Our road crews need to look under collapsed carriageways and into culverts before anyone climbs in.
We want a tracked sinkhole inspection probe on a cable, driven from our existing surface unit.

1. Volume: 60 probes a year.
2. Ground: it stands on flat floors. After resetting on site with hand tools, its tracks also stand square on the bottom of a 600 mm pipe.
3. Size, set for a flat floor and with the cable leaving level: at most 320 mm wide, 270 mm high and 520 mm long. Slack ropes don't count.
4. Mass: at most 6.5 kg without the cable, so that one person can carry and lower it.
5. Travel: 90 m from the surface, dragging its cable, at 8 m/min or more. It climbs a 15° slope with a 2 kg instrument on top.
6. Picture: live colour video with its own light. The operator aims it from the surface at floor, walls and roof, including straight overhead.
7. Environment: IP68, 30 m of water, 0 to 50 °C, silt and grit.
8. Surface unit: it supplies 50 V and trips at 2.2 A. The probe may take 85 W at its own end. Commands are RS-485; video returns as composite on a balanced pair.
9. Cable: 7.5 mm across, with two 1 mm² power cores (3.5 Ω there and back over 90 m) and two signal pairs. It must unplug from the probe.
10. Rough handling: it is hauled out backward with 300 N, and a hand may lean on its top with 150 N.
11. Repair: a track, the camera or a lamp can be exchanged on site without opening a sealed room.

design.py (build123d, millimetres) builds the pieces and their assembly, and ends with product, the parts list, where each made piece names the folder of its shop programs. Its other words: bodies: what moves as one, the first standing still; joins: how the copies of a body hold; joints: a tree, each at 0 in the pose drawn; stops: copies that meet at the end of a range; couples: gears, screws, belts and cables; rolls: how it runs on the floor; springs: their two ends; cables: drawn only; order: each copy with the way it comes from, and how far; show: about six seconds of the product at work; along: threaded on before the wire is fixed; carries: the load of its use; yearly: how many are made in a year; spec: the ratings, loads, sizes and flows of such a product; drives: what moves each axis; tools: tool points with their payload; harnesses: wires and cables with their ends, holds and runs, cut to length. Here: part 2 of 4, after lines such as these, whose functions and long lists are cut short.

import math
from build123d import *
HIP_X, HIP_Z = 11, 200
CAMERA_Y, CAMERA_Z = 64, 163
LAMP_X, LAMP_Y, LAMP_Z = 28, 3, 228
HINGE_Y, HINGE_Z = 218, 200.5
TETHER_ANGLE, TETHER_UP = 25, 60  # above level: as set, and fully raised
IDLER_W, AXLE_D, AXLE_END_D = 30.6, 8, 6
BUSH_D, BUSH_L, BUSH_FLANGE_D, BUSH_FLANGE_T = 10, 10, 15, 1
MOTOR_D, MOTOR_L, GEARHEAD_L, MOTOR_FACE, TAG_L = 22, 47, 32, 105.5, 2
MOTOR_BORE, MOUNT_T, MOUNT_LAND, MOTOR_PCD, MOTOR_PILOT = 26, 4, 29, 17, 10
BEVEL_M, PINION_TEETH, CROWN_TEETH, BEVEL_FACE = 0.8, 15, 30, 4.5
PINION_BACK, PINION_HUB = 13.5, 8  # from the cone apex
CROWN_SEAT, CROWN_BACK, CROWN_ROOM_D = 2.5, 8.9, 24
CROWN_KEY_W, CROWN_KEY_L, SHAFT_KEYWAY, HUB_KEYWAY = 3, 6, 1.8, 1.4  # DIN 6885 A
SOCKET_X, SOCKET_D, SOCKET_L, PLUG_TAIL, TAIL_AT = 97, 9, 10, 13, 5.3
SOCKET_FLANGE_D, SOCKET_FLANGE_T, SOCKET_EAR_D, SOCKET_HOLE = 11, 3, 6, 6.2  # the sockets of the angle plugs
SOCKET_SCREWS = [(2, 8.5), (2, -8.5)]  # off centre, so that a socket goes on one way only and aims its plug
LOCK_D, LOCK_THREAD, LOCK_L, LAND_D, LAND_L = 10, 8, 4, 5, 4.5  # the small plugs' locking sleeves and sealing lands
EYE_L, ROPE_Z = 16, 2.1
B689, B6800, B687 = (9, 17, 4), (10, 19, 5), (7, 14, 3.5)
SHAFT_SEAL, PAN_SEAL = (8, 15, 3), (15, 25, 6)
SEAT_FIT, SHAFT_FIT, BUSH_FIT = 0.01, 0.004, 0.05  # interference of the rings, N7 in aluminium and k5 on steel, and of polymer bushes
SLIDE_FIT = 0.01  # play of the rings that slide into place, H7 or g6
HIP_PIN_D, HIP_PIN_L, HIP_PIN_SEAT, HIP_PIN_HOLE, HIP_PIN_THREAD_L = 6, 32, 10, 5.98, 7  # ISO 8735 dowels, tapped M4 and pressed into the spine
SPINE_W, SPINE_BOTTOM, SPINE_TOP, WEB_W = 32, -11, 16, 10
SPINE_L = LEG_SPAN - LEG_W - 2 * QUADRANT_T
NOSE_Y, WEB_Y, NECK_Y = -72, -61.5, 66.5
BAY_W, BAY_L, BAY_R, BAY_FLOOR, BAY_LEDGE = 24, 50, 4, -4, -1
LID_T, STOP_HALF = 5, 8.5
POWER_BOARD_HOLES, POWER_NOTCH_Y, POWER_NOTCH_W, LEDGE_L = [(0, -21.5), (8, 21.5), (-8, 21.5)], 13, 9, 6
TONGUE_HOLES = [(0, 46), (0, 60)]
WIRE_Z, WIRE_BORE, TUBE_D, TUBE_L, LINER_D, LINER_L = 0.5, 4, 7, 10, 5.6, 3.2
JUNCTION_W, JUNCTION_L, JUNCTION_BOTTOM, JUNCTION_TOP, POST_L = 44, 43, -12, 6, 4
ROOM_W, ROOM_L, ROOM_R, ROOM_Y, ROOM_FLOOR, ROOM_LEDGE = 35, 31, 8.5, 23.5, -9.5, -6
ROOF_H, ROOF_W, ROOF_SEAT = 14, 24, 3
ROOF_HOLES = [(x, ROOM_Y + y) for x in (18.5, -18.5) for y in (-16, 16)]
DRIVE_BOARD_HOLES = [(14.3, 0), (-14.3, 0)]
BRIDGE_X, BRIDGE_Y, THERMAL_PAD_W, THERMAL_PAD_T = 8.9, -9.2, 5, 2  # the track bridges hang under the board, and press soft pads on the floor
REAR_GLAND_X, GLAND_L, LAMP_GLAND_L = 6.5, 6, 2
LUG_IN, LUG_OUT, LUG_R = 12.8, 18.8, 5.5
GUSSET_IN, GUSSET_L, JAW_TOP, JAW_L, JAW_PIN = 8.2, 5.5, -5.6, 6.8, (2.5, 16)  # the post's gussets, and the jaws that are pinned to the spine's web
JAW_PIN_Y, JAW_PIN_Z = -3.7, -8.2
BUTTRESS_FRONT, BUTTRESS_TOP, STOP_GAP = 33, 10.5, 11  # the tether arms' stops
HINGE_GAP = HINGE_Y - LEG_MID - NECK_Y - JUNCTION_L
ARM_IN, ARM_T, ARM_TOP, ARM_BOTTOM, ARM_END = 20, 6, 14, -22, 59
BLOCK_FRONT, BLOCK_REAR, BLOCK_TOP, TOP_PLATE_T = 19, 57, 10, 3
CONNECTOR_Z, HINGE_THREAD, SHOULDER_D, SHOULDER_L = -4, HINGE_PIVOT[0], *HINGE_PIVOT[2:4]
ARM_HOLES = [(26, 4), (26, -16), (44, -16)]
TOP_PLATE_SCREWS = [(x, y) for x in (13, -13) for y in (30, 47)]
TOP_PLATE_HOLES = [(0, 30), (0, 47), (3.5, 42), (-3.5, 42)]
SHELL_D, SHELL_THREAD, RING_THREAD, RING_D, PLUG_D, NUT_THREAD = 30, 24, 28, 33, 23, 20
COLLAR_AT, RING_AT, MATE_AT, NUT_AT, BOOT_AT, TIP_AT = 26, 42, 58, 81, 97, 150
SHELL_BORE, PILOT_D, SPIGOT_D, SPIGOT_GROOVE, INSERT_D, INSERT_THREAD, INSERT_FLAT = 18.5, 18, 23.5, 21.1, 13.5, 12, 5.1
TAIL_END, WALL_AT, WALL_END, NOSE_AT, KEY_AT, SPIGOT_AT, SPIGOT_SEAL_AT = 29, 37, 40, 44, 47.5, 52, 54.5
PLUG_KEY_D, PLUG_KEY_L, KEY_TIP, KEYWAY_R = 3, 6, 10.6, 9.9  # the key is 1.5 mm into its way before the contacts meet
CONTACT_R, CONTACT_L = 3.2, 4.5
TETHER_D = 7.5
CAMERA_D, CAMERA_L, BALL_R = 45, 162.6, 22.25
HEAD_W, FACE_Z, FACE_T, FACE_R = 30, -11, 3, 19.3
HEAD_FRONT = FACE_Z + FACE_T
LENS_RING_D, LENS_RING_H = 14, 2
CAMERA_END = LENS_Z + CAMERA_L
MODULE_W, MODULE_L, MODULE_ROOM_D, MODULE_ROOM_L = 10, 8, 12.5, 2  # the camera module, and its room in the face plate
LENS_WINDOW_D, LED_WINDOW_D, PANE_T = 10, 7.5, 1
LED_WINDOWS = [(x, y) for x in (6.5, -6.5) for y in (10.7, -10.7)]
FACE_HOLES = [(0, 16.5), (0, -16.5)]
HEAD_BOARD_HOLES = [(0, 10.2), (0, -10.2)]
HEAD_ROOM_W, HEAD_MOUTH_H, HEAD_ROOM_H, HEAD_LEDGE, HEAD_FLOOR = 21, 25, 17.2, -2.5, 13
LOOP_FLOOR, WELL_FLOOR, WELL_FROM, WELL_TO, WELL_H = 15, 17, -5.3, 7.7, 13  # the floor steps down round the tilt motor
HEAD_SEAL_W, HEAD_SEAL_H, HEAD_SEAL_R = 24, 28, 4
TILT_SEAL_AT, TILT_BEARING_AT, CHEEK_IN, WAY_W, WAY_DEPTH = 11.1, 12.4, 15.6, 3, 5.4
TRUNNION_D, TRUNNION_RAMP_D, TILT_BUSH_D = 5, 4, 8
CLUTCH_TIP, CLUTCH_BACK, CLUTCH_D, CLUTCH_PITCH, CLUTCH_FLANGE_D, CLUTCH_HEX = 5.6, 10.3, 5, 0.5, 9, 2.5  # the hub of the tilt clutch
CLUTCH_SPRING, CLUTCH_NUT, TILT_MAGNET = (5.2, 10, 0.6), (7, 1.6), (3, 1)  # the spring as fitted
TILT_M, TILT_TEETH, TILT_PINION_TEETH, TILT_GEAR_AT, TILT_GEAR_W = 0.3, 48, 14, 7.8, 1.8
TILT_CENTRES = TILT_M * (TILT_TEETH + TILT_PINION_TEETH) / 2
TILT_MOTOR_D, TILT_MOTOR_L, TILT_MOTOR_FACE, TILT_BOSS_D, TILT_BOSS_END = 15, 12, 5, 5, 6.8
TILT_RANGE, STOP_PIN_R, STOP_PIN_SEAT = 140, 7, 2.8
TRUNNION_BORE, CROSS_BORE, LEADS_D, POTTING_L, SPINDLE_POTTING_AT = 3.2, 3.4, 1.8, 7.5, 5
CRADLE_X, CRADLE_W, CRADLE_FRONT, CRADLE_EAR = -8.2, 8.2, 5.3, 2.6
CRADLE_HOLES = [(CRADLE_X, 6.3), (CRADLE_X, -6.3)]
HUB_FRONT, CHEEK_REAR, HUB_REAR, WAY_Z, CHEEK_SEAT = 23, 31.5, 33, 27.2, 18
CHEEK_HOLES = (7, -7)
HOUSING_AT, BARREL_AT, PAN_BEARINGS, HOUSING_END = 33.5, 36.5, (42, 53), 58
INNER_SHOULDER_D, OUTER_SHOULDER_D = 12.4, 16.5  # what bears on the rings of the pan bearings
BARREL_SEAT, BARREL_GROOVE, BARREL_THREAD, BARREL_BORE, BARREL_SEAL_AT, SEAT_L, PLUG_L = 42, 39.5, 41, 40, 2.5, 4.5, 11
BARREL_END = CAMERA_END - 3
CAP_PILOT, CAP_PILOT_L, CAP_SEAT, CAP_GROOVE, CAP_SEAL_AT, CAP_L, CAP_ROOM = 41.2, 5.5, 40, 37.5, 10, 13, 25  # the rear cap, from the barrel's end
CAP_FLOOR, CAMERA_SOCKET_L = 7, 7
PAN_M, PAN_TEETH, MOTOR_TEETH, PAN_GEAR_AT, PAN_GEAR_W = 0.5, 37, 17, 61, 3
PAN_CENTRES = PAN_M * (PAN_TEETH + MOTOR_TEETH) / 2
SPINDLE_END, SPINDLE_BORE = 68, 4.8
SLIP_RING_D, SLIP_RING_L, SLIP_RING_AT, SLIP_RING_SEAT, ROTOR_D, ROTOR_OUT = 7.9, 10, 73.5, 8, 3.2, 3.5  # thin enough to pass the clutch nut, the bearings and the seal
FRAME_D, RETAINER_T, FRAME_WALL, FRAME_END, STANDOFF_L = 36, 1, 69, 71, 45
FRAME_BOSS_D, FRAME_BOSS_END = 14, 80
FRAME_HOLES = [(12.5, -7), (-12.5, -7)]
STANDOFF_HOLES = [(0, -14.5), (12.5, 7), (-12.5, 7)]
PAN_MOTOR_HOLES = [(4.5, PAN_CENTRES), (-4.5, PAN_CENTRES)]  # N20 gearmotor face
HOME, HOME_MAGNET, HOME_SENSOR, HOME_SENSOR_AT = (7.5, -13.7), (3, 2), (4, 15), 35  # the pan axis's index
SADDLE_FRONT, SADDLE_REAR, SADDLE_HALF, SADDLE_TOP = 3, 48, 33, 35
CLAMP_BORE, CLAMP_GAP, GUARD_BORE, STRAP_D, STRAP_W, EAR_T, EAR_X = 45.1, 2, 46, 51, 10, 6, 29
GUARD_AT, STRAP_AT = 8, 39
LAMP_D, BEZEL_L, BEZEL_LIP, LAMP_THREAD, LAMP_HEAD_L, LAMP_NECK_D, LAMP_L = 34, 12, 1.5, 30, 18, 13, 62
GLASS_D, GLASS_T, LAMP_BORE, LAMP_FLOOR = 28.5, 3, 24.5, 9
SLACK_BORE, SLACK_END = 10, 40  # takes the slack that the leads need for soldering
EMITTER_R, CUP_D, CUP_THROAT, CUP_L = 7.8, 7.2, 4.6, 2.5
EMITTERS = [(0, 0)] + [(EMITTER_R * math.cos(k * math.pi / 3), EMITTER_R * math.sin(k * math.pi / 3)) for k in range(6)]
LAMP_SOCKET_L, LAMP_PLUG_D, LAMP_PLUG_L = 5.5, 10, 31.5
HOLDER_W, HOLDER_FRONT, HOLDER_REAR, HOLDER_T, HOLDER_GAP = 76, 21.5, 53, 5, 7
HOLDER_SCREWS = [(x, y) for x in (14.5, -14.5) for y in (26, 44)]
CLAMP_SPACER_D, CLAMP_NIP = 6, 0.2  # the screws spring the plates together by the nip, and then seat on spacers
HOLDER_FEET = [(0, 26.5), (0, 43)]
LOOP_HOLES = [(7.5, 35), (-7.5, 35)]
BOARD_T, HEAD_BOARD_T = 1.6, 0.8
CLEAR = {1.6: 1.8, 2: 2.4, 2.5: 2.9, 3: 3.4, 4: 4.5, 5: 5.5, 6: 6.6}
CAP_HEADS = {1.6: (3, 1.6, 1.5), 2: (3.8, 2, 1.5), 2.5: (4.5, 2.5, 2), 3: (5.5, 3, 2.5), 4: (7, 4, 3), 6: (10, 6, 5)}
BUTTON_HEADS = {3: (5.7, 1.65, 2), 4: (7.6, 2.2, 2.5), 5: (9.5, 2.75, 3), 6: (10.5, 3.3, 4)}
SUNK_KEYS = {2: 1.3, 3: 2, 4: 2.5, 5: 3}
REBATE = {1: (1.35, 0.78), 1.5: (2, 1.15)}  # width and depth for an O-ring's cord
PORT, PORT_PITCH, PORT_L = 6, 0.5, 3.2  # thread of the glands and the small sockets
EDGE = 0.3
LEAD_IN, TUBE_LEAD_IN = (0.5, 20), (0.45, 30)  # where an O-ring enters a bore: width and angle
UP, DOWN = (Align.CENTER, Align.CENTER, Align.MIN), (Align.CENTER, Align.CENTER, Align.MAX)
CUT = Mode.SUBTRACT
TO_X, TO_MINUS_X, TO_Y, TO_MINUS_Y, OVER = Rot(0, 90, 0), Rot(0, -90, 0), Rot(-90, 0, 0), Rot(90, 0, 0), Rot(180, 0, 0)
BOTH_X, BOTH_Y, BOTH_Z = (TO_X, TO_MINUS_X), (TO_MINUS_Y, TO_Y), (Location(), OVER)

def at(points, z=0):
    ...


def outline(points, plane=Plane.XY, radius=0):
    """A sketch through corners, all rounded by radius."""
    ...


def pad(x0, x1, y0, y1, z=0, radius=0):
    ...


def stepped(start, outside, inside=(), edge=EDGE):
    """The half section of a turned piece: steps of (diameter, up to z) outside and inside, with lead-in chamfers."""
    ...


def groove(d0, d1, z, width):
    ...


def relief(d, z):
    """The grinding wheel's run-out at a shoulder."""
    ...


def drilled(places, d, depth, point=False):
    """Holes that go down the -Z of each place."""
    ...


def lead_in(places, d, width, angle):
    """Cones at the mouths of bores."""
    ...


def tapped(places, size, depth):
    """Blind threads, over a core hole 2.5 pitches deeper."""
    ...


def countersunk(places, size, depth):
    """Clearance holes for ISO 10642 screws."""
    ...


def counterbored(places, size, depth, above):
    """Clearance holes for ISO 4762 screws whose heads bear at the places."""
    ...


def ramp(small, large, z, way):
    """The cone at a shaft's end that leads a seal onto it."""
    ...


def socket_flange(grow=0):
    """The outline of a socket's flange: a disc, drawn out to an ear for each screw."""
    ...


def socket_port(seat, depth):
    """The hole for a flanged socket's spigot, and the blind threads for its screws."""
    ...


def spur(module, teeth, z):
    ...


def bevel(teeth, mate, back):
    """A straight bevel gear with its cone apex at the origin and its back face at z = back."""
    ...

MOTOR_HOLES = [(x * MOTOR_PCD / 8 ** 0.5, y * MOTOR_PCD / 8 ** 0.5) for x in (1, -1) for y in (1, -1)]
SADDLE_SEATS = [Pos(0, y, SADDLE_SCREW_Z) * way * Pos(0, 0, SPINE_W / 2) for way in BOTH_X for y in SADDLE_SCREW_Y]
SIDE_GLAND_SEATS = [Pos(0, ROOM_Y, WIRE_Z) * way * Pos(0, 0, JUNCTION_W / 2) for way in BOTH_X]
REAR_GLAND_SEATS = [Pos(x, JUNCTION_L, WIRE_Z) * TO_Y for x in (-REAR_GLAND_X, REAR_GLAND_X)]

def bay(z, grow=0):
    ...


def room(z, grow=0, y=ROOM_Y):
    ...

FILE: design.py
def make_junction_housing():
    """Its tongue is screwed to the top of the spine's web and its jaws are pinned to the bottom; the tether arms stop on its two buttresses."""
    hinge, under_lug, beside_lid = Pos(0, JUNCTION_L + HINGE_GAP, HINGE_Z - HIP_Z), HINGE_Z - HIP_Z - LUG_R, JUNCTION_W / 2 + 0.3
    buttress = [(LUG_IN, JUNCTION_TOP), (LUG_IN, under_lug), (ARM_IN, under_lug), (ARM_IN, JUNCTION_BOTTOM), (ARM_IN + ARM_T, JUNCTION_BOTTOM),
                (ARM_IN + ARM_T, BUTTRESS_TOP), (beside_lid, BUTTRESS_TOP), (beside_lid, JUNCTION_TOP)]
    with BuildPart() as housing:
        extrude(pad(-JUNCTION_W / 2, JUNCTION_W / 2, 0, JUNCTION_L, JUNCTION_BOTTOM), JUNCTION_TOP - JUNCTION_BOTTOM)
        extrude(pad(-ROOF_W / 2, ROOF_W / 2, 0, POST_L, JUNCTION_TOP), SPINE_TOP - JUNCTION_TOP)
        extrude(pad(-ROOF_W / 2, ROOF_W / 2, SPINE_L / 2 - NECK_Y, POST_L, SPINE_TOP), LID_T)  # the tongue that lies on the spine's web
        extrude(pad(-ROOF_W / 2, ROOF_W / 2, -GUSSET_L, 0, JUNCTION_TOP), SPINE_TOP - JUNCTION_TOP)
        extrude(outline([(-GUSSET_IN, 0), (GUSSET_IN, 0), (GUSSET_IN, SPINE_TOP), (-GUSSET_IN, SPINE_TOP)], Plane.XZ, 3.1), GUSSET_L, mode=CUT)
        for way in (1, -1):
            extrude(pad(way * (WEB_W / 2 + 0.03), way * STOP_HALF, -JAW_L, 0, JUNCTION_BOTTOM), JAW_TOP - JUNCTION_BOTTOM)
            with Locations(hinge * Pos(way * (LUG_IN + LUG_OUT) / 2, 0, 0)):
                Box(LUG_OUT - LUG_IN, HINGE_GAP, 2 * LUG_R, align=(Align.CENTER, Align.MAX, Align.CENTER))
                Cylinder(LUG_R, LUG_OUT - LUG_IN, rotation=(0, 90, 0))
            with BuildSketch(Plane.XZ.offset(STOP_GAP - hinge.position.Y)) as stop:
                Polygon(*[(way * x, z) for x, z in buttress[::way]], align=None)
                fillet(stop.vertices().sort_by_distance((way * ARM_IN, under_lug))[0], 3.1)
            extrude(amount=hinge.position.Y - STOP_GAP - BUTTRESS_FRONT)
        drilled([Pos(STOP_HALF, JAW_PIN_Y, JAW_PIN_Z) * TO_X], JAW_PIN[0], 2 * STOP_HALF)
        drilled([hinge * way * Pos(0, 0, LUG_OUT) for way in BOTH_X], HINGE_THREAD, LUG_OUT - LUG_IN)
        extrude(room(ROOM_LEDGE), JUNCTION_TOP - ROOM_LEDGE, mode=CUT)
        sump = room(0)
        with BuildSketch(Plane.XY.offset(ROOM_FLOOR)) as floor:
            add(sump)
            with Locations((ROOM_W / 2, ROOM_Y), (-ROOM_W / 2, ROOM_Y)):
                SlotOverall(11.4, 5, mode=CUT)  # the board's two posts
            fillet([v for v in floor.vertices() if abs(v.X) > ROOM_W / 2 - 0.1 and abs(v.Y - ROOM_Y) < 3], 3.1)
        extrude(amount=ROOM_LEDGE - ROOM_FLOOR, mode=CUT)
        extrude(room(JUNCTION_TOP, REBATE[1.5][0]), -REBATE[1.5][1], mode=CUT)
        countersunk([Pos(x, y - NECK_Y, SPINE_TOP + LID_T) for x, y in TONGUE_HOLES], 5, LID_T)
        tapped(at(ROOF_HOLES, JUNCTION_TOP), 2.5, 6)
        tapped([Pos(x, y + ROOM_Y, ROOM_LEDGE) for x, y in DRIVE_BOARD_HOLES], 2, 3.4)
        drilled([Pos(0, 0, WIRE_Z) * TO_MINUS_Y], TUBE_D, TUBE_L / 2 + 0.2)
        drilled([Pos(0, 0, WIRE_Z) * TO_MINUS_Y], LINER_D + 0.2, ROOM_Y)
        lead_in([Pos(0, 0, WIRE_Z) * TO_MINUS_Y], TUBE_D, *TUBE_LEAD_IN)
        drilled(SIDE_GLAND_SEATS + REAR_GLAND_SEATS, PORT, 5.5)
    return housing.part


def make_junction_lid():
    half = JUNCTION_W / 2
    with BuildPart() as lid:
        extrude(outline([(-half, 0), (half, 0), (half, ROOF_SEAT + 1), (ROOF_W / 2, ROOF_H), (-ROOF_W / 2, ROOF_H), (-half, ROOF_SEAT + 1)], Plane.XZ.offset(-JUNCTION_L)),
                JUNCTION_L - POST_L - 0.3)
        extrude(room(0, -0.1), -1.5)
        extrude(room(-1.5, -2), 9, mode=CUT)
        counterbored(at(ROOF_HOLES, ROOF_SEAT), 2.5, ROOF_SEAT, ROOF_H)
    return lid.part


# Tether mount
def make_tether_arm():
    """Two flats on its nose meet the junction housing, level and fully raised."""
    up = math.radians(TETHER_UP)
    brow = [(z * math.sin(up) - STOP_GAP * math.cos(up), z * math.cos(up) + STOP_GAP * math.sin(up)) for z in (BUTTRESS_TOP + HIP_Z - HINGE_Z, 5)]
    chin = [(-STOP_GAP, z) for z in (JUNCTION_BOTTOM + 5, JUNCTION_BOTTOM)]
    with BuildPart() as arm:
        extrude(outline([*brow, (2 - STOP_GAP, 5), *chin, (2, ARM_BOTTOM), (ARM_END - 7, ARM_BOTTOM), (ARM_END, ARM_BOTTOM + 7),
                         (ARM_END, ARM_TOP - 4), (ARM_END - 4, ARM_TOP)]), ARM_T / 2, both=True)
        drilled([Pos(0, 0, ARM_T / 2)], SHOULDER_D + 0.1, ARM_T)
        drilled(at(ARM_HOLES, ARM_T / 2), CLEAR[3], ARM_T)
    return arm.part


def make_tether_block():
    mouth = [Pos(0, BLOCK_REAR, CONNECTOR_Z) * TO_Y]
    with BuildPart() as block:
        extrude(pad(-ARM_IN, ARM_IN, BLOCK_FRONT, BLOCK_REAR, ARM_BOTTOM), BLOCK_TOP - ARM_BOTTOM)
        drilled(mouth, SHELL_THREAD - 1.5, BLOCK_REAR)
        drilled(mouth, SHELL_THREAD, 13)
        chamfer(block.faces().sort_by(Axis.Y)[0].inner_wires()[0].edges(), 1.5)
        tapped([Pos(0, y, z) * way * Pos(0, 0, ARM_IN) for way in BOTH_X for y, z in ARM_HOLES], 3, 7)
        tapped(at(TOP_PLATE_SCREWS, BLOCK_TOP), 3, 6)
    return block.part


def make_perforated_plate():
    with BuildPart() as plate:
        extrude(pad(0.2 - ARM_IN, ARM_IN - 0.2, BLOCK_FRONT, BLOCK_REAR, radius=1), TOP_PLATE_T)
        countersunk(at(TOP_PLATE_SCREWS, TOP_PLATE_T), 3, TOP_PLATE_T)
        drilled(at(TOP_PLATE_HOLES, TOP_PLATE_T), CLEAR[3], TOP_PLATE_T)
    return plate.part


def socket_shell_blank():
    with BuildPart() as shell:
        revolve(stepped(-10, [(SHELL_THREAD, 0), (SHELL_D, COLLAR_AT), (RING_THREAD, MATE_AT)],
                        [(SHELL_BORE, WALL_AT), (9, WALL_END), (PILOT_D, SPIGOT_AT), (SPIGOT_D, MATE_AT)], 0.4), Axis.Z)
        lead_in([Pos(0, 0, MATE_AT)], SPIGOT_D, *LEAD_IN)
        groove(SHELL_THREAD - 2.2, SHELL_THREAD, -3, 3)
        groove(RING_THREAD - 1.5, RING_THREAD, COLLAR_AT, 2)
    return shell.part


def insert_neck(z, play):
    """The socket insert's neck, with the flat that clocks it."""
    with BuildSketch(Plane.XY.offset(z)) as neck:
        Circle(INSERT_THREAD / 2 + play)
        with Locations((0, -INSERT_FLAT - play)):
            Rectangle(INSERT_THREAD, INSERT_THREAD, align=(Align.CENTER, Align.MAX), mode=CUT)
        fillet(neck.vertices().group_by(Axis.Y)[0], 2.5 + play)
    return neck.sketch


def make_socket_shell():
    """Screwed into the tether block with thread lock. Its keyway clocks the plug, and the hole in its wall the socket insert."""
    with BuildPart() as shell:
        add(socket_shell_blank())
        extrude(insert_neck(WALL_AT, 0.1), WALL_END - WALL_AT, mode=CUT)
        with BuildSketch(Plane.XY.offset(SPIGOT_AT)):
            SlotCenterPoint((0, KEYWAY_R / 2), (0, KEYWAY_R), PLUG_KEY_D + 0.1)
        extrude(amount=KEY_AT - PLUG_KEY_D - SPIGOT_AT, mode=CUT)
    return shell.part


def lock_collar_blank():
    with BuildPart() as collar:
        revolve(stepped(COLLAR_AT + 0.5, [(RING_D, RING_AT)], [(RING_THREAD, RING_AT)], 0.6), Axis.Z)
    return collar.part


def make_lock_collar():
    """Jams against the coupling ring."""
    with BuildPart() as collar:
        add(lock_collar_blank())
        with Locations(*[Pos(0, way * RING_D / 2, (COLLAR_AT + RING_AT) / 2) for way in (1, -1)]):
            Box(RING_D, 2, 10, mode=CUT)  # spanner flats
    return collar.part


def make_coupling_ring():
    with BuildPart() as ring:
        revolve(stepped(RING_AT, [(RING_D, MATE_AT + 6)], [(RING_THREAD, MATE_AT + 3), (PLUG_D + 0.3, MATE_AT + 6)], 0.8), Axis.Z)
        groove(RING_THREAD, RING_THREAD + 0.5, MATE_AT, 3)
        groove(RING_D - 1, RING_D, RING_AT + 10, 2)
    return ring.part


KEY_SEAT = Pos(0, KEY_TIP, KEY_AT) * TO_Y


def plug_shell_blank():
    with BuildPart() as shell:
        revolve(stepped(NOSE_AT, [(PILOT_D - 0.1, SPIGOT_AT + 0.3), (SPIGOT_D - 0.1, MATE_AT), (RING_THREAD - 1.5, MATE_AT + 3), (PLUG_D, NUT_AT), (NUT_THREAD, BOOT_AT - 6)],
                        [(INSERT_D, MATE_AT), (12, BOOT_AT - 6)]), Axis.Z)
        groove(SPIGOT_GROOVE, SPIGOT_D, SPIGOT_SEAL_AT - 1, 2)
        groove(NUT_THREAD - 1.5, NUT_THREAD, NUT_AT, 2)
    return shell.part


def make_plug_shell():
    """Its nose and key find their place in the socket shell before the contacts meet; the key also pins the insert."""
    with BuildPart() as shell:
        add(plug_shell_blank())
        drilled([KEY_SEAT], PLUG_KEY_D, PLUG_KEY_L)
    return shell.part


def make_boot_nut():
    with BuildPart() as nut:
        revolve(stepped(NUT_AT, [(PLUG_D, BOOT_AT)], [(NUT_THREAD, BOOT_AT - 3), (16, BOOT_AT)], 0.6), Axis.Z)
        groove(NUT_THREAD, NUT_THREAD + 0.5, BOOT_AT - 6, 3)
    return nut.part


def make_tether_boot():
    bore, flange = TETHER_D / 2, BOOT_AT - 6.6  # the nut squeezes the flange on the plug shell, and the neck on the tether
    with BuildPart() as boot:
        revolve(outline([(bore, flange), (9.4, flange), (9.4, BOOT_AT - 3), (8.5, BOOT_AT - 3), (8.5, BOOT_AT), (11, BOOT_AT), (bore + 1.2, TIP_AT), (bore, TIP_AT)], Plane.XZ), Axis.Z)
    return boot.part


# Camera clamp
def make_camera_saddle():
    seat = HIP_Z + SPINE_BOTTOM - CAMERA_Z
    half = [(SADDLE_HALF, -CLAMP_GAP / 2), (SADDLE_HALF, -11), (SPINE_W / 2 + 3, -SADDLE_TOP), (SPINE_W / 2 + 0.03, -SADDLE_TOP), (SPINE_W / 2 + 0.03, -seat)]
    with BuildPart() as saddle:
        extrude(outline(half + [(-x, y) for x, y in half[::-1]], Plane.XY.offset(SADDLE_FRONT)), SADDLE_REAR - SADDLE_FRONT)
        Hole(CLAMP_BORE / 2, SADDLE_REAR)
        Hole(GUARD_BORE / 2, HOUSING_AT + 0.5)  # the fork turns in here
        counterbored([CAMERA.inverse() * SPINE * p * Pos(0, 0, 3) for p in SADDLE_SEATS], 3, 4, 12)
        tapped([Pos(x, -CLAMP_GAP / 2, z) * TO_Y for x in (EAR_X, -EAR_X) for z in (GUARD_AT, STRAP_AT)], 3, 7)
    return saddle.part


def half_ring(bore, split):
    with BuildPart() as strap:
        with BuildSketch() as section:
            Circle(STRAP_D / 2)
            Rectangle(2 * SADDLE_HALF, 2 * EAR_T + CLAMP_GAP)
            Circle(bore / 2, mode=CUT)
            with Locations((0, split)):
                Rectangle(3 * SADDLE_HALF, STRAP_D, align=(Align.CENTER, Align.MAX), mode=CUT)
            fillet([v for v in section.vertices() if v.Y > EAR_T and abs(v.X) < EAR_X], 1.6)
        extrude(amount=STRAP_W / 2, both=True)
        drilled([Pos(x, EAR_T + CLAMP_GAP / 2, 0) * TO_Y for x in (EAR_X, -EAR_X)], CLEAR[3], 2 * EAR_T)
    return strap.part


def make_camera_strap():
    return half_ring(CLAMP_BORE, CLAMP_GAP / 2)


def make_camera_guard():
    return half_ring(GUARD_BORE, -CLAMP_GAP / 2)


# Camera head
def head_shell_blank():
    with BuildPart() as shell:
        Sphere(BALL_R, rotation=(0, 90, 0))
        Box(HEAD_W, CAMERA_D, CAMERA_D, mode=Mode.INTERSECT)
        sides = [way * Pos(0, 0, HEAD_W / 2) for way in BOTH_X]
        drilled(sides, TILT_BUSH_D, HEAD_W / 2 - TILT_BEARING_AT)
        drilled(sides, TRUNNION_D + 1.7, HEAD_W / 2 - TILT_SEAL_AT)
        drilled(sides, TRUNNION_D + 0.2, HEAD_W / 2)
    return shell.part


def head_seal(z, grow):
    return pad(-HEAD_SEAL_W / 2 - grow, HEAD_SEAL_W / 2 + grow, -HEAD_SEAL_H / 2 - grow, HEAD_SEAL_H / 2 + grow, z, HEAD_SEAL_R + grow)


def make_head_shell():
    half = HEAD_ROOM_W / 2
    outer, inner = (head_seal(0, way * REBATE[1][0] / 2) for way in (1, -1))
    with BuildPart() as shell:
        add(head_shell_blank())
        split(bisect_by=Plane.XY.offset(HEAD_FRONT))
        extrude(pad(-half, half, -HEAD_MOUTH_H / 2, HEAD_MOUTH_H / 2, HEAD_FRONT, 2.6), HEAD_LEDGE - HEAD_FRONT, mode=CUT)
        extrude(pad(-half, half, -HEAD_ROOM_H / 2, HEAD_ROOM_H / 2, HEAD_LEDGE, 2.6), HEAD_FLOOR - HEAD_LEDGE, mode=CUT)
        extrude(pad(WELL_FROM, half, -HEAD_ROOM_H / 2, HEAD_ROOM_H / 2, radius=2.6), LOOP_FLOOR, mode=CUT)
        extrude(pad(WELL_FROM, WELL_TO, -WELL_H / 2, WELL_H / 2, radius=2.6), WELL_FLOOR, mode=CUT)
        with BuildSketch(Plane.XY.offset(HEAD_FRONT)):
            add(outer)
            add(inner, mode=CUT)
        extrude(amount=REBATE[1][1], mode=CUT)
        tapped([p * OVER for p in at(FACE_HOLES, HEAD_FRONT)], 2, 4)
        tapped([p * OVER for p in at(HEAD_BOARD_HOLES, HEAD_LEDGE)], 1.6, 3.8)
        tapped([p * OVER for p in at(CRADLE_HOLES, HEAD_FLOOR)], 2, 3)
        drilled([Pos(-HEAD_W / 2, 0, STOP_PIN_R) * TO_MINUS_X], 2, STOP_PIN_SEAT + 0.5)
    return shell.part


def make_face_plate():
    with BuildPart() as plate:
        Cylinder(FACE_R, FACE_T, align=UP)
        Box(HEAD_W, CAMERA_D, CAMERA_D, mode=Mode.INTERSECT)
        Cylinder(LENS_RING_D / 2, LENS_RING_H, align=DOWN)
        for places, d in (([OVER * Pos(0, 0, LENS_RING_H)], LENS_WINDOW_D), ([p * OVER for p in at(LED_WINDOWS)], LED_WINDOW_D)):
            drilled(places, d + 0.1, PANE_T)
            drilled(places, d - 3, FACE_T + LENS_RING_H)
        drilled([Pos(0, 0, FACE_T)], MODULE_ROOM_D, MODULE_ROOM_L)
        countersunk([p * OVER for p in at(FACE_HOLES)], 2, FACE_T)
    return plate.part


def make_motor_cradle():
    """A wall that holds the tilt motor by its boss, on a foot that is notched for the pinion."""
    side, half = 0.1 - HEAD_ROOM_W / 2, HEAD_ROOM_H / 2 - 0.1
    with BuildPart() as cradle:
        extrude(pad(side, -TILT_MOTOR_FACE, -half, half, HEAD_FLOOR), -CRADLE_EAR)
        fillet(cradle.edges().filter_by(Axis.Z).group_by(Axis.X)[0], 2.5)
        extrude(pad(-HEAD_W, -TILT_BOSS_END, -3.2, 3.2, radius=1.6), HEAD_FLOOR, mode=CUT)
        extrude(pad(-TILT_BOSS_END, -TILT_MOTOR_FACE, -CRADLE_W / 2, CRADLE_W / 2, CRADLE_FRONT), HEAD_FLOOR - CRADLE_FRONT)
        drilled([Pos(0, 0, TILT_CENTRES) * TO_X], TILT_BOSS_D + 0.1, HEAD_W)
        drilled(at(CRADLE_HOLES, HEAD_FLOOR), 2.2, CRADLE_EAR)
    return cradle.part


def make_tilt_bush():
    """Runs wet, outside the O-ring, which it keeps in its place."""
    with BuildPart() as bush:
        revolve(stepped(TILT_BEARING_AT, [(TILT_BUSH_D + BUSH_FIT, HEAD_W / 2)], [(TRUNNION_D + 0.1, HEAD_W / 2)], 0.2), Axis.Z)
    return bush.part


TRUNNION_COLLAR = HEAD_W / 2 + 0.08
TRUNNION_TIP = CLUTCH_TIP + TILT_MAGNET[1] + 0.4


def drive_trunnion_blank():
    with BuildPart() as trunnion:
        revolve(stepped(TRUNNION_TIP, [(3, CLUTCH_BACK), (TRUNNION_D, TRUNNION_COLLAR), (7, CHEEK_IN), (TRUNNION_D + 0.02, CHEEK_IN + 4.4)], edge=0.2), Axis.Z)
        ramp(TRUNNION_RAMP_D, TRUNNION_D, CLUTCH_BACK, 1)
        ramp(CLUTCH_HEX - EDGE, 3, TRUNNION_TIP, 1)
    return trunnion.part


def make_drive_trunnion():
    """Stands in the fork by its knurled end; its hexagon holds the hub of the tilt clutch."""
    with BuildPart() as trunnion:
        add(drive_trunnion_blank())
        with BuildSketch(Plane.XY.offset(TRUNNION_TIP)):
            Circle(TRUNNION_D)
            RegularPolygon(CLUTCH_HEX / 2 - 0.02, 6, major_radius=False, mode=CUT)
        extrude(amount=CLUTCH_BACK - TRUNNION_TIP, mode=CUT)
    return trunnion.part


def clutch_hub_blank():
    with BuildPart() as hub:
        revolve(stepped(CLUTCH_TIP, [(CLUTCH_D, TILT_GEAR_AT + TILT_GEAR_W), (CLUTCH_FLANGE_D, CLUTCH_BACK)], edge=0.2), Axis.Z)
        drilled([Pos(0, 0, CLUTCH_TIP) * OVER], CLUTCH_HEX, CLUTCH_BACK)
        drilled([Pos(0, 0, CLUTCH_TIP) * OVER], TILT_MAGNET[0] + 0.05, TILT_MAGNET[1])
    return hub.part


def make_clutch_hub():
    """Carries the tilt gear, its disc spring and nut, and the encoder's magnet in a pocket: one cartridge, which is set on the bench."""
    with BuildPart() as hub:
        add(clutch_hub_blank())
        extrude(hexagon(CLUTCH_HEX, 0), CLUTCH_BACK, mode=CUT)
    return hub.part


def make_wire_trunnion():
    """Stands in the fork by its knurled end; the head's leads are potted in its bore."""
    end = CHEEK_IN + 2.4
    with BuildPart() as trunnion:
        revolve(stepped(HEAD_ROOM_W / 2, [(TRUNNION_D, TRUNNION_COLLAR), (7, CHEEK_IN), (TRUNNION_D + 0.02, end)], edge=0.2), Axis.Z)
        ramp(TRUNNION_RAMP_D + 0.3, TRUNNION_D, HEAD_ROOM_W / 2, 1)
        Hole(TRUNNION_BORE / 2, end)
    return trunnion.part


def gear_blank(module, teeth, bore, z, width, hub=None):
    """hub: diameter, from and to."""
    with BuildPart() as blank:
        with Locations((0, 0, z)):
            Cylinder(module * (teeth + 2) / 2, width, align=UP)
        if hub:
            with Locations((0, 0, hub[1])):
                Cylinder(hub[0] / 2, hub[2] - hub[1], align=UP)
        Hole(bore / 2, CAMERA_L)
    return blank.part


def cut_gear(module, teeth, bore, z, width, hub=None):
    with BuildPart() as gear:
        extrude(spur(module, teeth, z), width, dir=(0, 0, 1))
        if hub:
            with Locations((0, 0, hub[1])):
                Cylinder(hub[0] / 2, hub[2] - hub[1], align=UP)
        Hole(bore / 2, CAMERA_L)
    return gear.part


TILT_GEAR = (TILT_M, TILT_TEETH, CLUTCH_D + 0.05, TILT_GEAR_AT, TILT_GEAR_W)
PAN_GEAR = (PAN_M, PAN_TEETH, B6800[0] + 0.05, PAN_GEAR_AT, PAN_GEAR_W, (INNER_SHOULDER_D, HOUSING_END, PAN_GEAR_AT))
PAN_PINION = (PAN_M, MOTOR_TEETH, 3, PAN_GEAR_AT, PAN_GEAR_W, (7, PAN_GEAR_AT + PAN_GEAR_W, PAN_GEAR_AT + PAN_GEAR_W + 3.2))
SET_SCREW_SEAT = Pos(0, 0, PAN_GEAR_AT + PAN_GEAR_W + 1.5) * TO_X


def make_tilt_gear():
    return cut_gear(*TILT_GEAR)


def make_pan_gear():
    return cut_gear(*PAN_GEAR)


def make_pan_pinion():
    with BuildPart() as pinion:
        add(cut_gear(*PAN_PINION))
        drilled([SET_SCREW_SEAT * Pos(0, 0, 4)], 2, 4)
    return pinion.part


# Camera fork and barrel
def make_fork_cheek():
    inner = Plane.YZ.offset(CHEEK_IN)
    with BuildPart() as cheek:
        with BuildSketch(Plane.YZ):
            Circle(BALL_R)
            Rectangle(BALL_R, CHEEK_REAR, align=Align.MIN)
            with Locations((0, FACE_Z)):
                Rectangle(CAMERA_D, CAMERA_L, align=Align.MIN, mode=Mode.INTERSECT)
        revolve(axis=Axis.Z)
        split(bisect_by=inner)
        with BuildSketch(inner):  # the trunnion's seat and the way for the head's wires
            Circle(TRUNNION_D / 2)
            SlotCenterPoint((0, WAY_Z / 2), (0, WAY_Z), WAY_W)
        extrude(amount=WAY_DEPTH, mode=CUT)
        with BuildSketch(inner):  # the stop pin's track
            with BuildLine(mode=Mode.PRIVATE):
                track = CenterArc((0, 0), STOP_PIN_R, 90 - TILT_RANGE, 2 * TILT_RANGE)
            SlotArc(track, 2.4)
        extrude(amount=1.8, mode=CUT)
        counterbored([Pos(CHEEK_SEAT, y, WAY_Z) * TO_X for y in CHEEK_HOLES], 2.5, 4, 6)
    return cheek.part


def make_way_cover():
    """Glued in over the leads, which it keeps clear of the head. The way is wet; the leads are potted at both its ends."""
    with BuildPart() as cover:
        extrude(pad(3.8, HUB_FRONT - 0.3, 0.1 - WAY_W / 2, WAY_W / 2 - 0.1), 1)
    return cover.part


def pan_spindle_blank():
    """It slides through its bearings, and a cone leads the seal's lip onto its journal."""
    journal = HOUSING_AT + PAN_SEAL[2]
    with BuildPart() as spindle:
        revolve(stepped(HUB_FRONT, [(2 * BALL_R, HUB_REAR), (PAN_SEAL[0], PAN_BEARINGS[0]), (B6800[0] - SLIDE_FIT, PAN_GEAR_AT + PAN_GEAR_W),
                                    (B6800[0] - 0.02, SPINDLE_END)]), Axis.Z)
        revolve(outline([(INNER_SHOULDER_D / 2, PAN_BEARINGS[0]), (PAN_SEAL[0] / 2, PAN_BEARINGS[0]), (PAN_SEAL[0] / 2, journal)], Plane.XZ), Axis.Z, mode=CUT)
        relief(B6800[0], PAN_BEARINGS[0])
        drilled([Pos(0, 0, SPINDLE_END)], SPINDLE_BORE, SPINDLE_END - WAY_Z + 1.8, point=True)
        lead_in([Pos(0, 0, SPINDLE_END)], SPINDLE_BORE, 0.4, 45)
    return spindle.part


def make_pan_spindle():
    with BuildPart() as spindle:
        add(pan_spindle_blank())
        for way in (1, -1):
            extrude(pad(way * CHEEK_IN, way * CAMERA_D, -CAMERA_D, CAMERA_D), CHEEK_REAR, mode=CUT)
        tapped([Pos(0, y, WAY_Z) * way * Pos(0, 0, CHEEK_IN) for way in BOTH_X for y in CHEEK_HOLES], 2.5, 6.5)
        drilled([Pos(CHEEK_IN, 0, WAY_Z) * TO_X], CROSS_BORE, CHEEK_IN)
        drilled([Pos(*HOME, HUB_REAR)], HOME_MAGNET[0] + 0.1, HOME_MAGNET[1] + 0.5)  # the magnet lies under a skin of epoxy
    return spindle.part


def pan_housing_blank():
    rim = HOUSING_END + 2.4
    with BuildPart() as housing:
        revolve(stepped(HOUSING_AT, [(CAMERA_D, BARREL_AT), (BARREL_SEAT - 0.1, BARREL_AT + SEAT_L), (BARREL_THREAD, BARREL_AT + PLUG_L), (39, rim)],
                        [(PAN_SEAL[1], HOUSING_AT + PAN_SEAL[2]), (OUTER_SHOULDER_D, PAN_BEARINGS[0]), (B6800[1] - SEAT_FIT, HOUSING_END), (FRAME_D, rim)]), Axis.Z)
        lead_in([Pos(0, 0, HOUSING_AT) * OVER], PAN_SEAL[1], EDGE, LEAD_IN[1])
        groove(BARREL_GROOVE, BARREL_SEAT, BARREL_AT + BARREL_SEAL_AT - 1, 2)
        groove(BARREL_THREAD - 1.5, BARREL_THREAD, BARREL_AT + SEAT_L, 2)
    return housing.part


def make_pan_housing():
    with BuildPart() as housing:
        add(pan_housing_blank())
        tapped(at(FRAME_HOLES, HOUSING_END), 3, 8)
        drilled([Pos(*HOME, HOUSING_END)], HOME_SENSOR[0] + 0.2, HOUSING_END - HOME_SENSOR_AT)
    return housing.part


def make_bearing_spacer():
    """Stands between the outer rings; its waist keeps the inner spacer in line until the spindle is in."""
    front, rear = PAN_BEARINGS[0] + B6800[2], PAN_BEARINGS[1]
    with BuildPart() as spacer:
        revolve(stepped(front, [(B6800[1] - 0.15, rear)], [(OUTER_SHOULDER_D, front + 1), (INNER_SHOULDER_D + 0.6, rear - 1), (OUTER_SHOULDER_D, rear)], 0.2), Axis.Z)
    return spacer.part


def make_inner_spacer():
    """Leads the clutch's thrust from one inner ring to the other, past the balls."""
    with BuildPart() as spacer:
        revolve(stepped(PAN_BEARINGS[0] + B6800[2], [(INNER_SHOULDER_D, PAN_BEARINGS[1])], [(B6800[0] + 0.1, PAN_BEARINGS[1])], 0.2), Axis.Z)
    return spacer.part


def index_notch(z):
    """Open to the rim, so that the pan drive lifts off past the index sensor's leads."""
    with BuildSketch(Plane.XY.offset(z)) as notch:
        SlotCenterPoint([1.2 * v for v in HOME], HOME, HOME_SENSOR[0] + 0.6)
    return notch.sketch


def make_bearing_retainer():
    with BuildPart() as retainer:
        Cylinder(FRAME_D / 2 - 0.4, RETAINER_T, align=UP)
        Hole(8.3)
        drilled(at(FRAME_HOLES, RETAINER_T), CLEAR[3], RETAINER_T)
        extrude(index_notch(0), RETAINER_T, mode=CUT)
    return retainer.part


STATOR_SCREW_SEAT = Pos(0, 0, FRAME_BOSS_END - 3) * TO_X


def make_pan_frame():
    """Carries the pan motor, and the slip ring's stator under a set screw; it comes off over the slip ring."""
    front = HOUSING_END + RETAINER_T
    with BuildPart() as frame:
        with Locations((0, 0, front)):
            Cylinder(FRAME_D / 2 - 0.03, FRAME_END - front, align=UP)
        with BuildSketch(Plane.XY.offset(front)):
            Circle(10.5)
            Rectangle(14, FRAME_D, align=(Align.CENTER, Align.MIN))
        extrude(amount=FRAME_WALL - front, mode=CUT)
        with Locations((0, 0, FRAME_END)):
            Cylinder(FRAME_BOSS_D / 2, FRAME_BOSS_END - FRAME_END, align=UP)
        drilled([Pos(0, 0, FRAME_BOSS_END)], SLIP_RING_SEAT, FRAME_BOSS_END - FRAME_WALL)
        lead_in([Pos(0, 0, FRAME_BOSS_END)], SLIP_RING_SEAT, EDGE, 45)
        drilled([STATOR_SCREW_SEAT * Pos(0, 0, FRAME_BOSS_D / 2)], 3, FRAME_BOSS_D / 2)
        drilled([Pos(0, PAN_CENTRES, FRAME_END)], 4.1, 3)
        drilled(at(PAN_MOTOR_HOLES, FRAME_END), CLEAR[1.6], 3)
        drilled(at(FRAME_HOLES, FRAME_END), CLEAR[3], FRAME_END - front)
        extrude(index_notch(front), FRAME_END - front, mode=CUT)
        tapped(at(STANDOFF_HOLES, FRAME_END), 3, 7)
    return frame.part


CAP_SCREW_SINK = 0.15
CAP_SOCKET_SEAT = Pos(REAR_GLAND_X, 0, CAMERA_END) * Rot(0, 0, -90)
CAP_SCREW_SEATS = [Pos(0, 0, BARREL_END - 3) * Rot(0, 0, turn) * TO_X * Pos(0, 0, CAMERA_D / 2) for turn in range(0, 360, 90)]


def camera_barrel_blank():
    front = BARREL_AT + PLUG_L + 2.5
    with BuildPart() as barrel:
        revolve(stepped(BARREL_AT, [(CAMERA_D, BARREL_END)], [(BARREL_SEAT, BARREL_AT + SEAT_L + 0.3), (BARREL_THREAD, front), (BARREL_BORE - 0.5, BARREL_END - CAP_L - 1),
                                                             (CAP_SEAT, BARREL_END - CAP_PILOT_L), (CAP_PILOT, BARREL_END)]), Axis.Z)
        groove(BARREL_THREAD, BARREL_THREAD + 0.4, front - 2.5, 2.5)
        lead_in([Pos(0, 0, BARREL_AT) * OVER], BARREL_SEAT, *LEAD_IN)
        lead_in([Pos(0, 0, BARREL_END - CAP_PILOT_L)], CAP_SEAT, (CAP_PILOT - CAP_SEAT) / 2, LEAD_IN[1])
        lead_in([Pos(0, 0, BARREL_END - CAP_L - 1)], BARREL_BORE - 0.5, (CAP_SEAT - BARREL_BORE + 0.5) / 2, LEAD_IN[1])
    return barrel.part


def make_camera_barrel():
    """The cap's O-ring passes the screw holes in a wider bore, and seals beyond them."""
    with BuildPart() as barrel:
        add(camera_barrel_blank())
        drilled(CAP_SCREW_SEATS, CLEAR[2], 3)
        lead_in(CAP_SCREW_SEATS, CLEAR[2], 1.12 * 2 + CAP_SCREW_SINK - CLEAR[2] / 2, 45)
    return barrel.part


def rear_cap_blank():
    with BuildPart() as cap:
        revolve(stepped(BARREL_END - CAP_L, [(CAP_SEAT - 0.1, BARREL_END - CAP_PILOT_L + 0.2), (CAP_PILOT - 0.1, BARREL_END), (CAMERA_D, CAMERA_END)],
                        [(CAP_ROOM, CAMERA_END - CAP_FLOOR), (0, CAMERA_END)]), Axis.Z)
        groove(CAP_GROOVE, CAP_SEAT, BARREL_END - CAP_SEAL_AT - 1, 2)
    return cap.part


def make_rear_cap():
    """Pushed straight in, so that the socket's leads aren't twisted, and held by four screws through the barrel."""
    with BuildPart() as cap:
        add(rear_cap_blank())
        socket_port(CAP_SOCKET_SEAT, CAP_FLOOR)
        tapped([seat * Pos(0, 0, (CAP_PILOT - CAMERA_D) / 2) for seat in CAP_SCREW_SEATS], 2, 5)
    return cap.part


# Lamps
LAMP_MOUTH = BEZEL_LIP + GLASS_T
CUP_MOUTH = LAMP_MOUTH + 0.2


def make_lamp_body():
    with BuildPart() as body:
        revolve(stepped(LAMP_MOUTH, [(LAMP_THREAD, BEZEL_L + 0.4), (LAMP_D, LAMP_HEAD_L), (LAMP_NECK_D, LAMP_L)],
                        [(LAMP_BORE + 2 * REBATE[1][0], LAMP_MOUTH + REBATE[1][1]), (LAMP_BORE, LAMP_FLOOR), (16, LAMP_FLOOR + 3), (SLACK_BORE, SLACK_END), (0, LAMP_L)]), Axis.Z)
        groove(LAMP_THREAD - 1.5, LAMP_THREAD, BEZEL_L - 1.6, 2)
        drilled([Pos(0, 0, LAMP_L)], PORT - PORT_PITCH, LAMP_L - LAMP_FLOOR)
        drilled([Pos(0, 0, LAMP_L)], PORT, 5)
    return body.part

def make_lamp_bezel():
    with BuildPart() as bezel:
        revolve(stepped(0, [(LAMP_D, BEZEL_L)], [(25.5, BEZEL_LIP), (GLASS_D + 0.5, LAMP_MOUTH - 1), (LAMP_THREAD, BEZEL_L)], 0.6), Axis.Z)
        groove(LAMP_THREAD, LAMP_THREAD + 0.4, LAMP_MOUTH - 1, 2)
    return bezel.part


def reflector_blank():
    rear = LAMP_FLOOR - BOARD_T
    with BuildPart() as reflector:
        revolve(stepped(CUP_MOUTH, [(LAMP_BORE - 0.15, rear)], [(0, CUP_MOUTH + CUP_L), (22, rear)], 0), Axis.Z)
    return reflector.part


def make_reflector():
    """Sits on the rim of the board, with an emitter in the throat of each cup."""
    with BuildPart() as reflector:
        add(reflector_blank())
        drilled(at(EMITTERS, LAMP_FLOOR), CUP_THROAT, LAMP_FLOOR)
        with Locations(*at(EMITTERS, CUP_MOUTH)):
            Cone(CUP_D / 2, 0, CUP_D / 2 * math.tan(math.radians(60)), align=UP, mode=CUT)
    return reflector.part


def holder_plate(z):
    with BuildPart() as plate:
        extrude(pad(-HOLDER_W / 2, HOLDER_W / 2, HOLDER_FRONT, HOLDER_REAR, z, 2), HOLDER_T)
        drilled([Pos(x, HOLDER_REAR, 0) * TO_Y for x in (LAMP_X, -LAMP_X)], LAMP_NECK_D + 0.06, HOLDER_REAR)
    return plate.part


def make_lamp_holder():
    with BuildPart() as plate:
        add(holder_plate(-HOLDER_GAP / 2 - HOLDER_T))
        drilled(at(HOLDER_SCREWS + LOOP_HOLES, -HOLDER_GAP / 2), 3, HOLDER_T)
        drilled(at(HOLDER_FEET, -HOLDER_GAP / 2), CLEAR[4], HOLDER_T)
    return plate.part


def make_lamp_clamp():
    top = HOLDER_GAP / 2 + HOLDER_T
    with BuildPart() as plate:
        add(holder_plate(HOLDER_GAP / 2))
        drilled(at(HOLDER_SCREWS, top), CLEAR[3], HOLDER_T)
        drilled(at(HOLDER_FEET, top), 6.5, HOLDER_T)
    return plate.part


def make_clamp_spacer():
    with BuildPart() as spacer:
        revolve(stepped(0, [(CLAMP_SPACER_D, HOLDER_GAP - CLAMP_NIP)], edge=0.2), Axis.Z)
        Hole(CLEAR[3] / 2, HOLDER_GAP)
    return spacer.part


# Circuit boards
def bare_board(shape, holes, d, thickness=BOARD_T):
    with BuildPart() as board:
        extrude(shape, thickness)
        if holes:
            drilled(at(holes, thickness), d, thickness)
    return board.part


def make_power_board():
    whole, notch = bay(0, -0.5), pad(-POWER_NOTCH_W / 2, POWER_NOTCH_W / 2, POWER_NOTCH_Y, BAY_L, radius=1.5)
    with BuildSketch() as shape:
        add(whole)
        add(notch, mode=CUT)  # lets the wires in from the neck
    return bare_board(shape.sketch, POWER_BOARD_HOLES, 2.2)


def make_drive_board():
    return bare_board(room(0, -0.4, 0), DRIVE_BOARD_HOLES, 2.2)


def make_camera_board():
    return bare_board(Circle(19), STANDOFF_HOLES, 3.2)


def make_lamp_board():
    return bare_board(Circle(LAMP_BORE / 2 - 0.3), [], 0)


def make_head_board():
    x, y = HEAD_ROOM_W / 2 - 0.2, HEAD_MOUTH_H / 2 - 0.2
    with BuildSketch() as shape:
        RectangleRounded(2 * x, 2 * y, 2.4)
        for edge, half in ((TILT_BOSS_END, 7.6), (CLUTCH_TIP - 0.5, 4)):  # clears the tilt gear and its nut
            with Locations((-edge, 0)):
                RectangleRounded(x, 2 * half, 1, align=(Align.MAX, Align.CENTER), mode=CUT)
    return bare_board(shape.sketch, HEAD_BOARD_HOLES, 1.8, HEAD_BOARD_T)


# Bought parts
def key_socket(key, top, depth):
    with BuildSketch(Plane.XY.offset(top)) as hexagon:
        RegularPolygon(key / 2, 6, major_radius=False)
    extrude(hexagon.sketch, -depth, mode=CUT)


def hexagon(across, z):
    with BuildSketch(Plane.XY.offset(z)) as sketch:
        RegularPolygon(across / 2, 6, major_radius=False)
    return sketch.sketch


def shank(size, length):
    return [(0, -length), (0.4 * size, -length), (size / 2, 0.1 * size - length)]


def make_cap_screw(size, length):
    d, h, key = CAP_HEADS[size]
    with BuildPart() as screw:
        revolve(outline([*shank(size, length), (size / 2, 0), (d / 2, 0), (d / 2, 0.9 * h), (d / 2 - 0.1 * h, h), (0, h)], Plane.XZ), Axis.Z)
        key_socket(key, h, 0.55 * h)
    return screw.part


def make_button_screw(size, length):
    d, h, key = BUTTON_HEADS[size]
    with BuildPart() as screw:
        with BuildSketch(Plane.XZ):
            with BuildLine():
                Polyline((0.62 * key, h), (0, h), *shank(size, length), (size / 2, 0), (d / 2, 0), (d / 2, 0.15 * h))
                RadiusArc((0.62 * key, h), (d / 2, 0.15 * h), 0.55 * d)
            make_face()
        revolve(axis=Axis.Z)
        key_socket(key, h, 0.6 * h)
    return screw.part


def make_sunk_screw(size, length):
    with BuildPart() as screw:
        revolve(outline([*shank(size, length), (size / 2, -0.62 * size), (1.12 * size, 0), (0, 0)], Plane.XZ), Axis.Z)
        key_socket(SUNK_KEYS[size], 0, 0.44 * size)
    return screw.part


def make_set_screw(size, length, key):
    with BuildPart() as screw:
        revolve(outline([*shank(size, length), (size / 2, 0), (0, 0)], Plane.XZ), Axis.Z)
        key_socket(key, 0, 0.6 * size)
    return screw.part


def make_dog_screw(size, length, dog, dog_length, key):
    with BuildPart() as screw:
        revolve(stepped(-length, [(dog, dog_length - length), (size, 0)], edge=0.2), Axis.Z)
        key_socket(key, 0, 0.6 * size)
    return screw.part


def make_hip_pin():
    with BuildPart() as pin:
        Cylinder(HIP_PIN_D / 2, HIP_PIN_L, align=DOWN)
        chamfer(pin.edges().sort_by(Axis.Z)[0], 0.8)
        chamfer(pin.edges().sort_by(Axis.Z)[-1], 0.2)
        tapped([Location()], 4, HIP_PIN_THREAD_L)
    return pin.part


def make_crown_key():
    with BuildPart() as key:
        with BuildSketch():
            SlotOverall(CROWN_KEY_L, CROWN_KEY_W)
        extrude(amount=CROWN_KEY_W)
    return key.part


def make_shoulder_screw(size, length, shoulder, shoulder_length, head, height):
    with BuildPart() as screw:
        revolve(stepped(-length, [(size, 0), (shoulder, shoulder_length), (head, shoulder_length + height)], edge=0), Axis.Z)
        key_socket(shoulder / 2, shoulder_length + height, 2)
    return screw.part


def make_nut(size, across, height):
    with BuildPart() as nut:
        extrude(hexagon(across, 0), height)
        Hole(size / 2)
    return nut.part


def make_ring(bore, d, length, edge=0):
    """Washers, shaft seals, pins, panes, inserts and magnets."""
    with BuildPart() as ring:
        revolve(stepped(0, [(d, length)], [(bore, length)], edge), Axis.Z)
    return ring.part


def make_inner_ring(bore, d, width):
    return make_ring(bore, bore + 0.325 * (d - bore), width, 0.15)


def make_outer_ring(bore, d, width):
    return make_ring(bore + 0.325 * (d - bore) + 0.4, d, width, 0.2)


def make_o_ring(bore, cord):
    with BuildPart() as ring:
        Torus((bore + cord) / 2, cord / 2)
    return ring.part


def make_laid_o_ring(shape, cord):
    """An O-ring laid along the edge of a sketch."""
    path = shape.face().outer_wire()
    with BuildPart() as ring:
        with BuildSketch(Plane(path @ 0, z_dir=path % 0)):
            Circle(cord / 2)
        sweep(path=path)
    return ring.part


def make_track_motor():
    with BuildPart() as motor:
        revolve(stepped(-GEARHEAD_L - MOTOR_L, [(MOTOR_D - 0.2, -GEARHEAD_L), (MOTOR_D, 0), (MOTOR_PILOT - 0.04, 1.5)]), Axis.Z)
        drilled([Pos(0, 0, 1.5)], 4.1, 8)
        drilled(at(MOTOR_HOLES), 2, 5)
        with Locations(*at([(0, 6), (0, -6)], -GEARHEAD_L - MOTOR_L)):
            Box(1.5, 0.5, TAG_L, align=DOWN)  # solder tags
    return motor.part


def flatted_shaft(d, start, flat, end):
    with BuildPart() as shaft:
        revolve(stepped(start, [(d, end)], edge=0.2), Axis.Z)
        extrude(pad(d / 2 - 0.5, d, -d, d, flat), end, mode=CUT)
    return shaft.part


def make_track_motor_shaft():
    return flatted_shaft(4, -6.4, 5, 15)


def make_bevel_pinion():
    with BuildPart() as pinion:
        add(bevel(PINION_TEETH, CROWN_TEETH, PINION_BACK - 0.5))
        revolve(stepped(PINION_BACK - 0.5, [(8.8, PINION_BACK), (B687[0] + SHAFT_FIT, PINION_BACK + PINION_HUB)], edge=0), Axis.Z)
        with BuildSketch(Plane.XY.offset(PINION_BACK + PINION_HUB)):  # D bore for the gearhead's shaft
            Circle(2.02)
            with Locations((1.52, 0)):
                Rectangle(2, 4, align=(Align.MIN, Align.CENTER), mode=CUT)
        extrude(amount=-PINION_BACK - PINION_HUB, mode=CUT)
    return pinion.part


def make_bevel_crown():
    with BuildPart() as crown:
        add(bevel(CROWN_TEETH, PINION_TEETH, CROWN_BACK))
        revolve(stepped(CROWN_SEAT, [(14, CROWN_BACK)], edge=0), Axis.Z)
        Hole((B689[0] + SLIDE_FIT) / 2, CROWN_BACK)
        extrude(pad(0, B689[0] / 2 + HUB_KEYWAY, -CROWN_KEY_W / 2, CROWN_KEY_W / 2), CROWN_BACK, mode=CUT)
    return crown.part


def make_idler_bush():
    face = IDLER_W / 2 + BUSH_FLANGE_T
    with BuildPart() as bush:
        revolve(stepped(face - BUSH_L, [(BUSH_D + BUSH_FIT, IDLER_W / 2), (BUSH_FLANGE_D, face)], [(AXLE_D + 0.04, face)], 0.2), Axis.Z)
    return bush.part


def make_socket(length):
    """A sealed bulkhead socket with flying leads and a thread for the plug's sleeve; its face seal is part of it."""
    with BuildPart() as socket:
        revolve(stepped(-PORT_L, [(PORT, 0), (SOCKET_D, length - LOCK_L), (LOCK_THREAD, length)], [(0, length - LAND_L - 0.2), (LAND_D, length)]), Axis.Z)
    return socket.part


def make_flanged_socket(length):
    """A sealed socket with flying leads. Its contacts are keyed to its flange, so that the plug's tail lies along X."""
    flange = socket_flange()
    with BuildPart() as socket:
        revolve(stepped(-PORT_L, [(PORT, 0), (SOCKET_D, length - LOCK_L), (LOCK_THREAD, length)]), Axis.Z)
        extrude(flange, SOCKET_FLANGE_T)
        drilled([Pos(0, 0, length)], LAND_D, LAND_L + 0.2)
        groove(PORT + 0.2, PORT + 0.2 + 2 * REBATE[1][0], 0, REBATE[1][1])
        countersunk(at(SOCKET_SCREWS, SOCKET_FLANGE_T), 2, SOCKET_FLANGE_T)
    return socket.part


PLUG_NOSE = [(LAND_D, 0), (7, 1), (5.6, 2.2)]  # sealing land, flange, and the neck that the sleeve turns on


def make_locking_sleeve():
    with BuildPart() as sleeve:
        revolve(stepped(0.5 - LOCK_L, [(LOCK_D, 2)], [(LOCK_THREAD, PLUG_NOSE[1][1]), (PLUG_NOSE[2][0] + 0.1, 2)], 0.2), Axis.Z)
    return sleeve.part


def make_angle_plug():
    with BuildPart() as plug:
        revolve(stepped(-LAND_L, [*PLUG_NOSE, (SOCKET_D, TAIL_AT + 3.2)], edge=0.1), Axis.Z)
        with Locations(Pos(0, 0, TAIL_AT) * TO_X):
            Cylinder(3, PLUG_TAIL, align=UP)
    return plug.part


def make_thermal_pad():
    with BuildPart() as thermal_pad:
        Box(THERMAL_PAD_W, THERMAL_PAD_W, THERMAL_PAD_T, align=UP)
    return thermal_pad.part


def make_lamp_plug():
    with BuildPart() as plug:
        revolve(stepped(-LAND_L, [*PLUG_NOSE, (LAMP_PLUG_D, LAMP_PLUG_L)], edge=0), Axis.Z)
        chamfer(plug.edges().sort_by(Axis.Z)[-1], 1)
    return plug.part


def make_gland(bore, length):
    """A potted cable penetrator with a bonded seal under its hexagon."""
    with BuildPart() as gland:
        revolve(stepped(-4, [(PORT, 0), (7, length)], edge=0), Axis.Z)
        extrude(hexagon(8, 0), min(length, 3))
        Hole(bore / 2)
    return gland.part


def make_wire_eye(hole, d, thickness, neck):
    """The swaged eye of a wire rope."""
    with BuildPart() as eye:
        Cylinder(d / 2, thickness, align=UP)
        extrude(pad(0, d, -neck / 2, neck / 2), thickness)
        with Locations(Pos(EYE_L, 0, ROPE_Z) * TO_X):
            Cylinder(2, 10, align=DOWN)
        Hole(hole / 2)
    return eye.part


def make_socket_insert():
    """The dead side of the connector: its pins stand deep in the socket shell."""
    with BuildPart() as insert:
        revolve(stepped(TAIL_END, [(17, WALL_AT)]), Axis.Z)
        extrude(insert_neck(WALL_AT, 0), NOSE_AT - 0.5 - WALL_AT)
        with BuildSketch(Plane.XY.offset(WALL_AT)):
            with PolarLocations(CONTACT_R, 6):
                Circle(0.5)
        extrude(amount=NOSE_AT + CONTACT_L - WALL_AT)
    return insert.part


def make_insert_nut():
    with BuildPart() as nut:
        revolve(stepped(0, [(16.5, 3)], [(INSERT_THREAD, 3)]), Axis.Z)
        with Locations((0, 0, 3)):
            Box(PILOT_D, 2, 2, mode=CUT)  # for a tube key
    return nut.part


def make_plug_insert():
    """The live side of the connector, with sunk contacts."""
    with BuildPart() as insert:
        revolve(stepped(NOSE_AT, [(INSERT_D - 0.1, MATE_AT)]), Axis.Z)
        with BuildSketch(Plane.XY.offset(NOSE_AT)):
            with PolarLocations(CONTACT_R, 6):
                Circle(0.52)
        extrude(amount=CONTACT_L + 1, mode=CUT)
        drilled([KEY_SEAT], PLUG_KEY_D + 0.05, PLUG_KEY_L)
    return insert.part


def make_tilt_motor():
    with BuildPart() as motor:
        revolve(stepped(TILT_MOTOR_FACE - TILT_MOTOR_L, [(TILT_MOTOR_D, TILT_MOTOR_FACE), (TILT_BOSS_D, TILT_BOSS_END)],
                        [(0, TILT_MOTOR_FACE - 3), (1.6, TILT_BOSS_END)], 0.2), Axis.Z)
    return motor.part


def make_tilt_pinion():
    with BuildPart() as pinion:
        extrude(spur(TILT_M, TILT_PINION_TEETH, TILT_GEAR_AT - 0.4), TILT_GEAR_W + 0.4, dir=(0, 0, 1))
        revolve(stepped(TILT_MOTOR_FACE - 2.9, [(1.5, TILT_GEAR_AT)], edge=0), Axis.Z)
    return pinion.part


def make_pan_motor():
    with BuildPart() as motor:
        Box(12, 10, 9, align=DOWN)
        Cylinder(6, 30, align=DOWN)
        Box(12, 10, 30, align=DOWN, mode=Mode.INTERSECT)
        Cylinder(2, 0.7, align=UP)
        drilled([Pos(0, 0, 0.7)], 3.1, 5)
        drilled([Pos(x, 0, 0) for x, y in PAN_MOTOR_HOLES], 1.6, 3)
    return motor.part


def make_pan_motor_shaft():
    return flatted_shaft(3, -4.2, 2, 10)


def make_slip_ring():
    with BuildPart() as stator:
        revolve(stepped(0, [(SLIP_RING_D, SLIP_RING_L)], [(ROTOR_D + 0.1, SLIP_RING_L - 2), (0, SLIP_RING_L)]), Axis.Z)
    return stator.part
